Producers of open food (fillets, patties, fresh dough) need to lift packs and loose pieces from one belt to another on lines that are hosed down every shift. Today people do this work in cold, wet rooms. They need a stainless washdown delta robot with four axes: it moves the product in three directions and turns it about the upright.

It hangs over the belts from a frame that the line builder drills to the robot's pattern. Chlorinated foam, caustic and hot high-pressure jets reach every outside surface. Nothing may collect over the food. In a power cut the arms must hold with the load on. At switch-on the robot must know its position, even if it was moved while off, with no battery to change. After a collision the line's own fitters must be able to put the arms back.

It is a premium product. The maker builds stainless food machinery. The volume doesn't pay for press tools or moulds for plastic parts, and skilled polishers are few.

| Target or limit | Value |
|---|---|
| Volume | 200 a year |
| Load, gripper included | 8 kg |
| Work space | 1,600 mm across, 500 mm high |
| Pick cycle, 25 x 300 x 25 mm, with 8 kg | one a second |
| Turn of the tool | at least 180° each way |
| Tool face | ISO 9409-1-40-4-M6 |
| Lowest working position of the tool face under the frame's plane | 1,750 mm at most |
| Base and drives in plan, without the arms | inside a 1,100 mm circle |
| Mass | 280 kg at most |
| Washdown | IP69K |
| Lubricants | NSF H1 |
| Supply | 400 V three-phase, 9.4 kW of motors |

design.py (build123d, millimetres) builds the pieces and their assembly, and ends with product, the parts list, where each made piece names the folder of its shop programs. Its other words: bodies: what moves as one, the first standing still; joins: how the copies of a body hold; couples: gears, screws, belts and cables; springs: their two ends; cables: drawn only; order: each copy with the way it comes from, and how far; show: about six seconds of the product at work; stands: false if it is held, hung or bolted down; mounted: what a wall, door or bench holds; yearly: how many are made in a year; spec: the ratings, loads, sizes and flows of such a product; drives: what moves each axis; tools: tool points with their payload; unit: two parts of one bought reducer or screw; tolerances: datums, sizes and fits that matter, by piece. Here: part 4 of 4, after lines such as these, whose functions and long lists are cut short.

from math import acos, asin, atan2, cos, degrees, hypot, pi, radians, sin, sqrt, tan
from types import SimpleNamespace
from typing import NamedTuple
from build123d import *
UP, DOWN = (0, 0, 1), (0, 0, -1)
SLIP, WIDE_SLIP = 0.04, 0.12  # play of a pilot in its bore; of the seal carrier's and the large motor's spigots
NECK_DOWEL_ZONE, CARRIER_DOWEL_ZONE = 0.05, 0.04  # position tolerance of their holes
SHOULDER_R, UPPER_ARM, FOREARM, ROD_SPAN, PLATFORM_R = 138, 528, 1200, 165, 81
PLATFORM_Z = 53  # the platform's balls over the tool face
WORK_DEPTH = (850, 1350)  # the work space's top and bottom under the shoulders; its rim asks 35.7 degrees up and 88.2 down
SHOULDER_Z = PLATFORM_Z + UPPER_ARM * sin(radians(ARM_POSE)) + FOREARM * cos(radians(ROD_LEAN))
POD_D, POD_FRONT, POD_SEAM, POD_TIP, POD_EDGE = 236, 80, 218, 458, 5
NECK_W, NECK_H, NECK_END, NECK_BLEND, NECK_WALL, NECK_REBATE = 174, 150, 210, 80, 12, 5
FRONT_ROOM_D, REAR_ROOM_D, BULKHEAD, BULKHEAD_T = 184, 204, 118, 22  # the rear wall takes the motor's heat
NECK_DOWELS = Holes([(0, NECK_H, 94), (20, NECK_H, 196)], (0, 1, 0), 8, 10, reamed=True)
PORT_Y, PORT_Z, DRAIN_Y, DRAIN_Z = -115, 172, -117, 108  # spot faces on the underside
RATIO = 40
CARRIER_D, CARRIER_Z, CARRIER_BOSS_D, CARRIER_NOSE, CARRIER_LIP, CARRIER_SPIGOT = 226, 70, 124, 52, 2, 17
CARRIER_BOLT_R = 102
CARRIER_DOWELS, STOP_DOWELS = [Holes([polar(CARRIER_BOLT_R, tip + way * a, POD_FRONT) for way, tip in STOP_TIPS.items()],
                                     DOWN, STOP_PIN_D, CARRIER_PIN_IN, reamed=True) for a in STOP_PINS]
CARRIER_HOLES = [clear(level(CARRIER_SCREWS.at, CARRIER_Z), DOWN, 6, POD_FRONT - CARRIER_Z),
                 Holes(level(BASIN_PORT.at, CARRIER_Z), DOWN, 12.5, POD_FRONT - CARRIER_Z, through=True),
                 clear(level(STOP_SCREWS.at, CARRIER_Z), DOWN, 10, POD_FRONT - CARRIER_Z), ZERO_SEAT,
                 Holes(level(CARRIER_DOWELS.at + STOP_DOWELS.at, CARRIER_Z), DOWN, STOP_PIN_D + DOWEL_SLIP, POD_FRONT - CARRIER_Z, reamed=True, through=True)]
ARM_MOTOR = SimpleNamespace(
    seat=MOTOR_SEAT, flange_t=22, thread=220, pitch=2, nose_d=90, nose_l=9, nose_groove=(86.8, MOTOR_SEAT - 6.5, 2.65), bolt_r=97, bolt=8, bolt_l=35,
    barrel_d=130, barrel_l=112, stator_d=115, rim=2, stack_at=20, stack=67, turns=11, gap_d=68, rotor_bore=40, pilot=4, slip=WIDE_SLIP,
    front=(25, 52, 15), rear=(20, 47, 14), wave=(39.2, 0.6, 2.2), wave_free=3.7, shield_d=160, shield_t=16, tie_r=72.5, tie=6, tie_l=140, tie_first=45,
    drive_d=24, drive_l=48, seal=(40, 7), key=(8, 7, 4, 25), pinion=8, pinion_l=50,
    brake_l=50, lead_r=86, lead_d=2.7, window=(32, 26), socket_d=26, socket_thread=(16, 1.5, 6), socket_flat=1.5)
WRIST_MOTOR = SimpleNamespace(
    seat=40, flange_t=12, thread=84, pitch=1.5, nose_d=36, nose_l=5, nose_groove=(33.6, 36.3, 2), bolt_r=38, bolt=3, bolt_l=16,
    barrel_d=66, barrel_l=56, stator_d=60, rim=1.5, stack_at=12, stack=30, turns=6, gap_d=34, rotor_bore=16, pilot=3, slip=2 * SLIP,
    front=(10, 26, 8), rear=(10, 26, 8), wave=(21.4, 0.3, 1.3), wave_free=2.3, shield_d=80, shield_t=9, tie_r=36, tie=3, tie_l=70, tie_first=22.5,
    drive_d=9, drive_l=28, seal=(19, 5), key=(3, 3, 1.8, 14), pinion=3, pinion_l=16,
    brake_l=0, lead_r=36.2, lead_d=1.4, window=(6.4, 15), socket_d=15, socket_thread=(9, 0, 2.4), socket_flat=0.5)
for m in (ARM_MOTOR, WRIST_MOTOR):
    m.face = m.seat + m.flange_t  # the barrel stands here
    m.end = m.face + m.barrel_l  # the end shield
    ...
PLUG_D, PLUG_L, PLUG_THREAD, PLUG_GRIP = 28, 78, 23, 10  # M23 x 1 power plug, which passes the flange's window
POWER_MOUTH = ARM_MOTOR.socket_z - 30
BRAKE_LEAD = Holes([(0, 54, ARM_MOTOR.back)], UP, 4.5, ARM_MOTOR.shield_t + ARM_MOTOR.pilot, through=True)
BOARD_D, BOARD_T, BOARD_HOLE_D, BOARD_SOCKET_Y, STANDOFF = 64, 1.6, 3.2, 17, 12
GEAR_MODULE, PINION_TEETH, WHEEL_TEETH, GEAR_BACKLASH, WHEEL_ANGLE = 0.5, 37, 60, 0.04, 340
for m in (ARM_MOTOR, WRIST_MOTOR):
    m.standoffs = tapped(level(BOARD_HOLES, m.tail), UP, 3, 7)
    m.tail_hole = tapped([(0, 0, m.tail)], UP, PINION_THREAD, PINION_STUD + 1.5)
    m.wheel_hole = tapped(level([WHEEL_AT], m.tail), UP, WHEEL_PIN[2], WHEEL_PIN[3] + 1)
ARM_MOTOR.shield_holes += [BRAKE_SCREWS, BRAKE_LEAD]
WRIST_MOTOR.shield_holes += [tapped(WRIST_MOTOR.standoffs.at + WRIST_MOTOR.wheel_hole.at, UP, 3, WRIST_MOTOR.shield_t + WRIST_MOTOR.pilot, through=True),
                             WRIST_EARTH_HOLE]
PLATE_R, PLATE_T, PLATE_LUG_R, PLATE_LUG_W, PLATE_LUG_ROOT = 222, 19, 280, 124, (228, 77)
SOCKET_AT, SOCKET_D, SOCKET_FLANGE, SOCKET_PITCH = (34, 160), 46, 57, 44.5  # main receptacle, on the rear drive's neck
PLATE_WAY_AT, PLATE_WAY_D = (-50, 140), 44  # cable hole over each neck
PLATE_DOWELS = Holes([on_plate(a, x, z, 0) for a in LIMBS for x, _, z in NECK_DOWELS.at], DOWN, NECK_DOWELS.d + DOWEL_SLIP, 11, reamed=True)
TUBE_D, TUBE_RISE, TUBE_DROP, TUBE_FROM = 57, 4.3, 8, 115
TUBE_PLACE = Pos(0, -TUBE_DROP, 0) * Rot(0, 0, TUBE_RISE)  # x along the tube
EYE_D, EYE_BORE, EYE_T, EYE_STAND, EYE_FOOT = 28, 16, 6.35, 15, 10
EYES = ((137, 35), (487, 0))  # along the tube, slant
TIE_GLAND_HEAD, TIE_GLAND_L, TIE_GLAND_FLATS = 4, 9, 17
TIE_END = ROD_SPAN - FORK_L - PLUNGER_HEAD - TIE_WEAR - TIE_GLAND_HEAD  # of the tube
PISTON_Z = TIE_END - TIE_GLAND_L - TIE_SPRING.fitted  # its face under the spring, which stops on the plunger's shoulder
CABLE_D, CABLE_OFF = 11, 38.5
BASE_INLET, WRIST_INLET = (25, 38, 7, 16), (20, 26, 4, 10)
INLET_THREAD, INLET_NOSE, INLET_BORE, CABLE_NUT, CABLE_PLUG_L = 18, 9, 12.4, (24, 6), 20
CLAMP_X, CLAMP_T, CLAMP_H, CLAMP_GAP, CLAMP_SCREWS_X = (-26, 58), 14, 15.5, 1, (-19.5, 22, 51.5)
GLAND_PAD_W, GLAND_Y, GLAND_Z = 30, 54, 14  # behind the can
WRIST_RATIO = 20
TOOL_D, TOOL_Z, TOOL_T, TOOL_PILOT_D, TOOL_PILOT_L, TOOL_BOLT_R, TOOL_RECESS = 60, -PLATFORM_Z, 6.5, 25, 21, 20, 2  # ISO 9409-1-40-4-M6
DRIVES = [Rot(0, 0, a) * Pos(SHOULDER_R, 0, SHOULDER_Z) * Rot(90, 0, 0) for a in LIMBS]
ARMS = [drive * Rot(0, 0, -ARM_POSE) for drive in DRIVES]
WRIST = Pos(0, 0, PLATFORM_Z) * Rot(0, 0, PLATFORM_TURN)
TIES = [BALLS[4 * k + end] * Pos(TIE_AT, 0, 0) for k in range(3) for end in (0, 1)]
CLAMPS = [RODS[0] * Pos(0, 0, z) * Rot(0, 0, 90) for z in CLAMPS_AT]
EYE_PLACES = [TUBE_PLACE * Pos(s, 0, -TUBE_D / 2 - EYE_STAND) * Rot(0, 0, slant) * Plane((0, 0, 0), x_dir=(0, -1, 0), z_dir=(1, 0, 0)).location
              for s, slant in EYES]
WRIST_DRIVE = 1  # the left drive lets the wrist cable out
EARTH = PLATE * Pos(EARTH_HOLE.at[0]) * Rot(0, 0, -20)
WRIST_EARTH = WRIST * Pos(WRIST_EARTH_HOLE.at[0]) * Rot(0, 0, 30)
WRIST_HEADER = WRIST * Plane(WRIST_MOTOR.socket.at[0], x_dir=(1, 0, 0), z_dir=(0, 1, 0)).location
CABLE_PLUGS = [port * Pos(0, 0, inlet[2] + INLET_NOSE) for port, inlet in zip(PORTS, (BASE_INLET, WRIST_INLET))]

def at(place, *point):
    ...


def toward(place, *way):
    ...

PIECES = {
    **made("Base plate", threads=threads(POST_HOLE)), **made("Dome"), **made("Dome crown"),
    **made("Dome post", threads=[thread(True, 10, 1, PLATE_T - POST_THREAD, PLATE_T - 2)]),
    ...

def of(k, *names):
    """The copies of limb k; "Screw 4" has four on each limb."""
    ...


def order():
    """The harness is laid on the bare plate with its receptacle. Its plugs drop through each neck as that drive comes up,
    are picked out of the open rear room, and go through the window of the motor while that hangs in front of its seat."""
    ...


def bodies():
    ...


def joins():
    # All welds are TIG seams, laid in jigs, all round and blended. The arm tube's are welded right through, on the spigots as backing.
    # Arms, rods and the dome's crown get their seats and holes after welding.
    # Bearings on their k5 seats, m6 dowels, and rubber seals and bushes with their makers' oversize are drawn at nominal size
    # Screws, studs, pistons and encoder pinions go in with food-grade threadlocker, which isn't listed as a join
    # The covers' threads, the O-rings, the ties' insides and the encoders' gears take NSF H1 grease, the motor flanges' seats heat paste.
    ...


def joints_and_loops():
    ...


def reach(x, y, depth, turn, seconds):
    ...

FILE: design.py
def tolerances():
    """The drives' dowel holes are held to their places in both pieces, so that any housing takes any plate and any carrier."""
    def middles(holes):
        return [[round(v, 3) for v in Vector(p) - Vector(holes.out) * holes.depth / 2] for p in holes.at]

    def dowel_holes(holes, zone):
        return [{"at": p, "d": holes.d, "size": "H7", "position": zone} for p in middles(holes)]

    def from_spigot(d, dowels):
        """Datums: the joint's face, its spigot or bore, and the first dowel hole."""
        return [[0, CARRIER_BOLT_R, POD_FRONT], [0, d / 2, POD_FRONT + CARRIER_SPIGOT / 2], middles(dowels)[0]]

    return {"Base plate": {"features": dowel_holes(PLATE_DOWELS, NECK_DOWEL_ZONE)},
            "Drive housing": {"datums": from_spigot(FRONT_ROOM_D, CARRIER_DOWELS),
                              "features": dowel_holes(NECK_DOWELS, NECK_DOWEL_ZONE) + dowel_holes(CARRIER_DOWELS, CARRIER_DOWEL_ZONE)},
            "Seal carrier": {"datums": from_spigot(FRONT_ROOM_D - WIDE_SLIP, CARRIER_HOLES[-1]), "features": dowel_holes(CARRIER_HOLES[-1], CARRIER_DOWEL_ZONE)}}


def route(body, place, *stations):
    """Stations of a cable: a point and a direction each, in a frame."""
    return [[body, at(place, *s[:3]), toward(place, *s[3:])] for s in stations]


def laid(body, d, corners):
    """Stations of a cable that runs straight from corner to corner, with bends of three and a half diameters."""
    points, radius = [Vector(c) for c in corners], 3.5 * d
    ways = [(b - a).normalized() for a, b in zip(points, points[1:])]
    found = [(points[0], ways[0])]
    for corner, a, b in zip(points[1:], ways, ways[1:]):
        half = radians(a.get_angle(b)) / 2
        found += [(corner - a * radius * tan(half), a), (corner + (b - a).normalized() * radius * (1 / cos(half) - 1), (a + b).normalized()),
                  (corner + b * radius * tan(half), b)]
    return [[body, list(point), list(way)] for point, way in found + [(points[-1], ways[-1])]]


def corners(place, *points):
    return [at(place, *p) for p in points]


def harness(k, contact, loop=None, over=None):
    """From a contact of the main receptacle down into the rear neck; for the other drives round, up through the plate, across the dome and down."""
    x, z = SOCKET_AT[0] + contact[0], SOCKET_AT[1] + contact[1]
    found = corners(DRIVES[0], (x, NECK_H + PLATE_T - 6, z), (x, contact[2], z))
    if loop:
        x, z = PLATE_WAY_AT[0] + loop[0], PLATE_WAY_AT[1] + loop[1]
        found += corners(DRIVES[0], (x, contact[2], z), (x, loop[2], z))
    if over:
        x, z = PLATE_WAY_AT[0] + over[0], PLATE_WAY_AT[1] + over[1]
        found += corners(DRIVES[k], (x, loop[2], z), (x, over[2], z))
    return found


# Each cable's place in the receptacle, in the rear drive's hole of the plate and in its own drive's, with the height of the bend that follows
POWER_WAYS = [[(8, 1, 90)], [(-3, 12, 126), (-10, -2, 207), (13, -2, 148)], [(-4, -1, 84), (-1, 15, 197), (6, 14, 94)]]
SIGNAL_WAYS = [[(14, -8, 62)], [(-16, 4, 138), (10, 0, 185), (1, -18, 134)], [(6, 12, 112), (-18, 0, 185), (9, -9, 143)]]
EARTH_WAY = [(-14, -3, 136), (15, -11, 226)]
WRIST_WAY = [(-4, -15, 124), (-1, -9, 202), (8, 12, 78)]


def cables():
    found, a, w = [], ARM_MOTOR, WRIST_MOTOR

    def cable(d, finish, body, path, *more):
        found.append({"d": d, "finish": finish, "through": laid(body, d, path) + [s for part in more for s in part]})

    def to_encoder(m, y):
        return [(0, v, m.tail + STANDOFF + BOARD_T + 3) for v in (y, BOARD_SOCKET_Y + 8.5)]

    for k, d in enumerate(DRIVES):
        cable(10, "orange rubber", "base", harness(k, *POWER_WAYS[k]) + corners(d, (0, a.lead_r, POD_SEAM - 18), (0, a.lead_r, POWER_MOUTH + PLUG_GRIP - PLUG_L)))
        cable(6, "grey rubber", "base", harness(k, *SIGNAL_WAYS[k]) + corners(d, *[(12, a.lead_r + 16, POD_SEAM - 42)] * (k > 0),
                (19, a.lead_r, POD_SEAM - 8), (19, a.lead_r, a.back + 12), *to_encoder(a, 48)))
        cable(3, "red rubber", "base", corners(d, (0, BRAKE_LEAD.at[0][1], a.back + 28.3), (0, BRAKE_LEAD.at[0][1], a.socket_z + 7),
                                               (0, a.socket.at[0][1] - a.socket_thread[2], a.socket_z + 3)))
    for x, colour in zip((-1, 0, 1), ("brown", "black", "grey")):
        for d in DRIVES:
            cable(a.lead_d, f"{colour} rubber", "base", corners(d, (4 * x, a.socket.at[0][1] - a.socket_thread[2], a.socket_z - 3),
                                                                (4 * x, a.stator_d / 2 - 1.3 * a.rim, a.stack_z + a.stack)))
        cable(w.lead_d, f"{colour} rubber", "platform", corners(WRIST_HEADER, (1.6 * x, 1, 0.5)) + corners(WRIST, (1.6 * x, w.stator_d / 2 - 4.3, w.socket_z - 2)))
    cable(4, "green-yellow rubber", "base", harness(0, *EARTH_WAY) + corners(EARTH, (45, 0, 2.5), (19, 0, 2.5)))
    eyes, clamps = [ARMS[0] * p for p in EYE_PLACES], [c * Pos(CABLE_OFF, 0, 0) for c in CLAMPS]
    cable(8, "black rubber", "base", harness(WRIST_DRIVE, *WRIST_WAY) + corners(DRIVES[WRIST_DRIVE], (-58, 56, PORT_Z),
          (-80, 20, PORT_Z), (-78, -24, PORT_Z), (-46, -62, PORT_Z), (0, -77, PORT_Z), (0, PORT_Y + BASE_INLET[3], PORT_Z)))
    cable(CABLE_D, "black rubber", "base", corners(CABLE_PLUGS[0], (0, 0, CABLE_PLUG_L), (0, 0, CABLE_PLUG_L + 2)),
          route("base", Pos(0, 0, SHOULDER_Z), (-182, 138, -215, 1, 1.2, 0)),
          route("arm 1", ARMS[0], (111, -40, -61, 0, 1, 0.8)),
          route("arm 1", eyes[0], (0, 0, -EYE_T, *UP), (0, 0, EYE_T, *UP)),
          route("arm 1", ARMS[0] * TUBE_PLACE, (EYES[0][0] + 110, 10, -TUBE_D / 2 - EYE_STAND, 1, 0, 0)),
          route("arm 1", eyes[1], (0, 0, -EYE_T, *UP), (0, 0, EYE_T, *UP)),
          route("arm 1", ARMS[0], (UPPER_ARM + 6, 23, -52, 1.6, -1, -0.6)),
          route("rod 1", clamps[1], (-7, -27, 91, 0, 0.6, -1), (0, 0, CLAMP_T / 2, *DOWN), (0, 0, -CLAMP_T, *DOWN)),
          route("rod 1", clamps[0], (0, 0, CLAMP_T, *DOWN), (0, 0, -CLAMP_T / 2, *DOWN), (19, -54, -110, 0, 0.1, -1)),
          route("platform", WRIST, (11, 140, 12, -0.5, -1, -0.2)), route("platform", CABLE_PLUGS[1], (0, 0, CABLE_PLUG_L, *DOWN)))
    back = GLAND_Y - WRIST_INLET[3]
    cores = [(w.lead_d, c) for c in ("brown", "black", "grey", "green-yellow")] + [(1, "white")] * 2
    for i, (d, colour) in enumerate(cores):
        x = 1.6 * i - 6
        cable(d, f"{colour} rubber", "platform", corners(WRIST, (x, back, GLAND_Z), (x, w.lead_r, GLAND_Z), (x, w.lead_r, w.face + 10))
              + corners(WRIST_HEADER, (3 * i - 7.5, 8.5, 3)))
    cable(3, "grey rubber", "platform", corners(WRIST, (5.5, back, GLAND_Z), (6, w.lead_r, GLAND_Z + 6), (7, w.lead_r, w.face + 5),
                                                (14, 34.3, w.face + 25), (14, 34.3, w.back - 4), *to_encoder(w, 40)))
    cable(w.lead_d, "green-yellow rubber", "platform", corners(WRIST_HEADER, (5.5, -5.5, 3)) + corners(WRIST_EARTH, (16.8, 0, 1.25), (9.5, 0, 1.25)))
    return found


# Supply: all rails come from the cabinet, which fuses each and watches the thermistors, through the main receptacle.
#   Its two-channel stop circuit first brakes along the path (category 1), then cuts the amplifiers and drops the brakes, which hold 480 N m
#     at each arm; the work space asks 160. It also trips if the encoders show an arm too fast for the way left to its stop, or a rod past 44 degrees.
#   J1, J2, J3 motors: amplifiers 1 to 3, 400 V three-phase, 6.5 A, 10 A peak; orange 10 mm cables, 4 x 1.5 mm2, with brake and thermistor pairs,
#     to the power plugs; three phase leads from each socket to its stator.
#   J1, J2, J3 brakes: the amplifiers' brake outputs, 24 V 1 A each; the brake pair of the orange cable, then the red lead from the power socket.
#   J4 motor: amplifier 4, 200 V three-phase, 2.6 A, 5 A peak; a fixed 8 mm lead to the base receptacle, the plugged black 11 mm hybrid cable to
#     the wrist receptacle, then four 0.5 mm2 cores and the thermistor pair to the power plug, and on through the socket's peg to the stator.
#   Encoders 1 to 4: 5 V 100 mA each and RS-485 to the amplifiers' feedback inputs; grey cables, J4's within the black one.
#     They read the turn from their geared second magnet, also after moves with the power off; there is no battery.
#   Earth: green-yellow 4 mm2 lead to the plate's earth screw, and a core in each motor cable, to the M23 sockets' shells and the wrist's earth screw.
# Heat: a closed pod sheds about 3 W/K. The 25 x 300 x 25 mm cycle with 8 kg, once a second, asks 122 N m rms: about 50 W with gears and brake,
#   whose coil is held at 12 V once it has lifted. The cabinet keeps the mean over minutes to 230 N m rms; the drive's 350 N m serve for bursts.
product = {
    "name": "Stainless washdown delta robot, 8 kg, 1,600 mm",
    "yearly": 200,
    "pieces": PIECES,
    "bodies": bodies(),
    "joins": joins(),
    "tolerances": tolerances(),
    **joints_and_loops(),
    "couples": [{"follows": f"motor {k + 1}", "drive": f"J{k + 1}", "ratio": RATIO, "between": of(k, "Reducer input", "Reducer output"), "unit": True}
                for k in range(3)]
    + [{"follows": "motor 4", "drive": "J4", "ratio": WRIST_RATIO, "between": of(0, "Wrist reducer input", "Wrist reducer output"), "unit": True}]
    + [{"follows": f"encoder wheel {k + 1}", "drive": f"motor {k + 1}", "ratio": -PINION_TEETH / WHEEL_TEETH, "between": of(k, "Encoder wheel", "Encoder pinion")}
       for k in range(4)],
    "springs": [{"copy": f"Tie spring-{t + 1}", **{end: [f"{('lower', 'upper')[t % 2]} tie {t // 2 + 1}", at(place, 0, 0, z)]
                                                  for end, z in (("from", PISTON_Z), ("to", TIE_END - TIE_GLAND_L))}} for t, place in enumerate(TIES)],
    "drives": [{"joint": f"J{k + 1}", "by": of(k, "Stator", "Rotor"), "rated": 350, "peak": 500, "speed": 580, "brake": True} for k in range(3)]
    + [{"joint": "J4", "by": of(0, "Wrist stator", "Wrist rotor"), "rated": 19, "peak": 38, "speed": 1700, "brake": False}],
    "tools": [{"on": "Tool flange-1", "at": at(WRIST, 0, 0, TOOL_Z), "payload_kg": 8}],
    "cables": cables(),
    "order": order(),
    "show": [reach(-760, -200, 1100, 0, 0.7), reach(-760, -200, 1270, 0, 0.4), reach(-760, -200, 1100, 0, 0.4), reach(0, 0, WORK_DEPTH[0], 90, 0.5),
             reach(760, 200, 1100, 180, 0.5), reach(760, 200, 1270, 180, 0.4), reach(760, 200, 1100, 180, 0.4),
             reach(0, -620, 1150, -90, 0.7), reach(0, -620, WORK_DEPTH[1], -90, 0.4), reach(0, 0, 1020, -180, 0.5),
             reach(0, 700, 1250, -180, 0.6), reach(0, 0, SHOULDER_Z - PLATFORM_Z, 0, 0.7)],
    "stands": False,
    "mounted": ["Base plate-1"],
    "spec": {"grams": 250000, "ip": 69, "volts": 400, "watts": 9400, "mates": [["Tool flange-1", "PCD 40"]]},
}
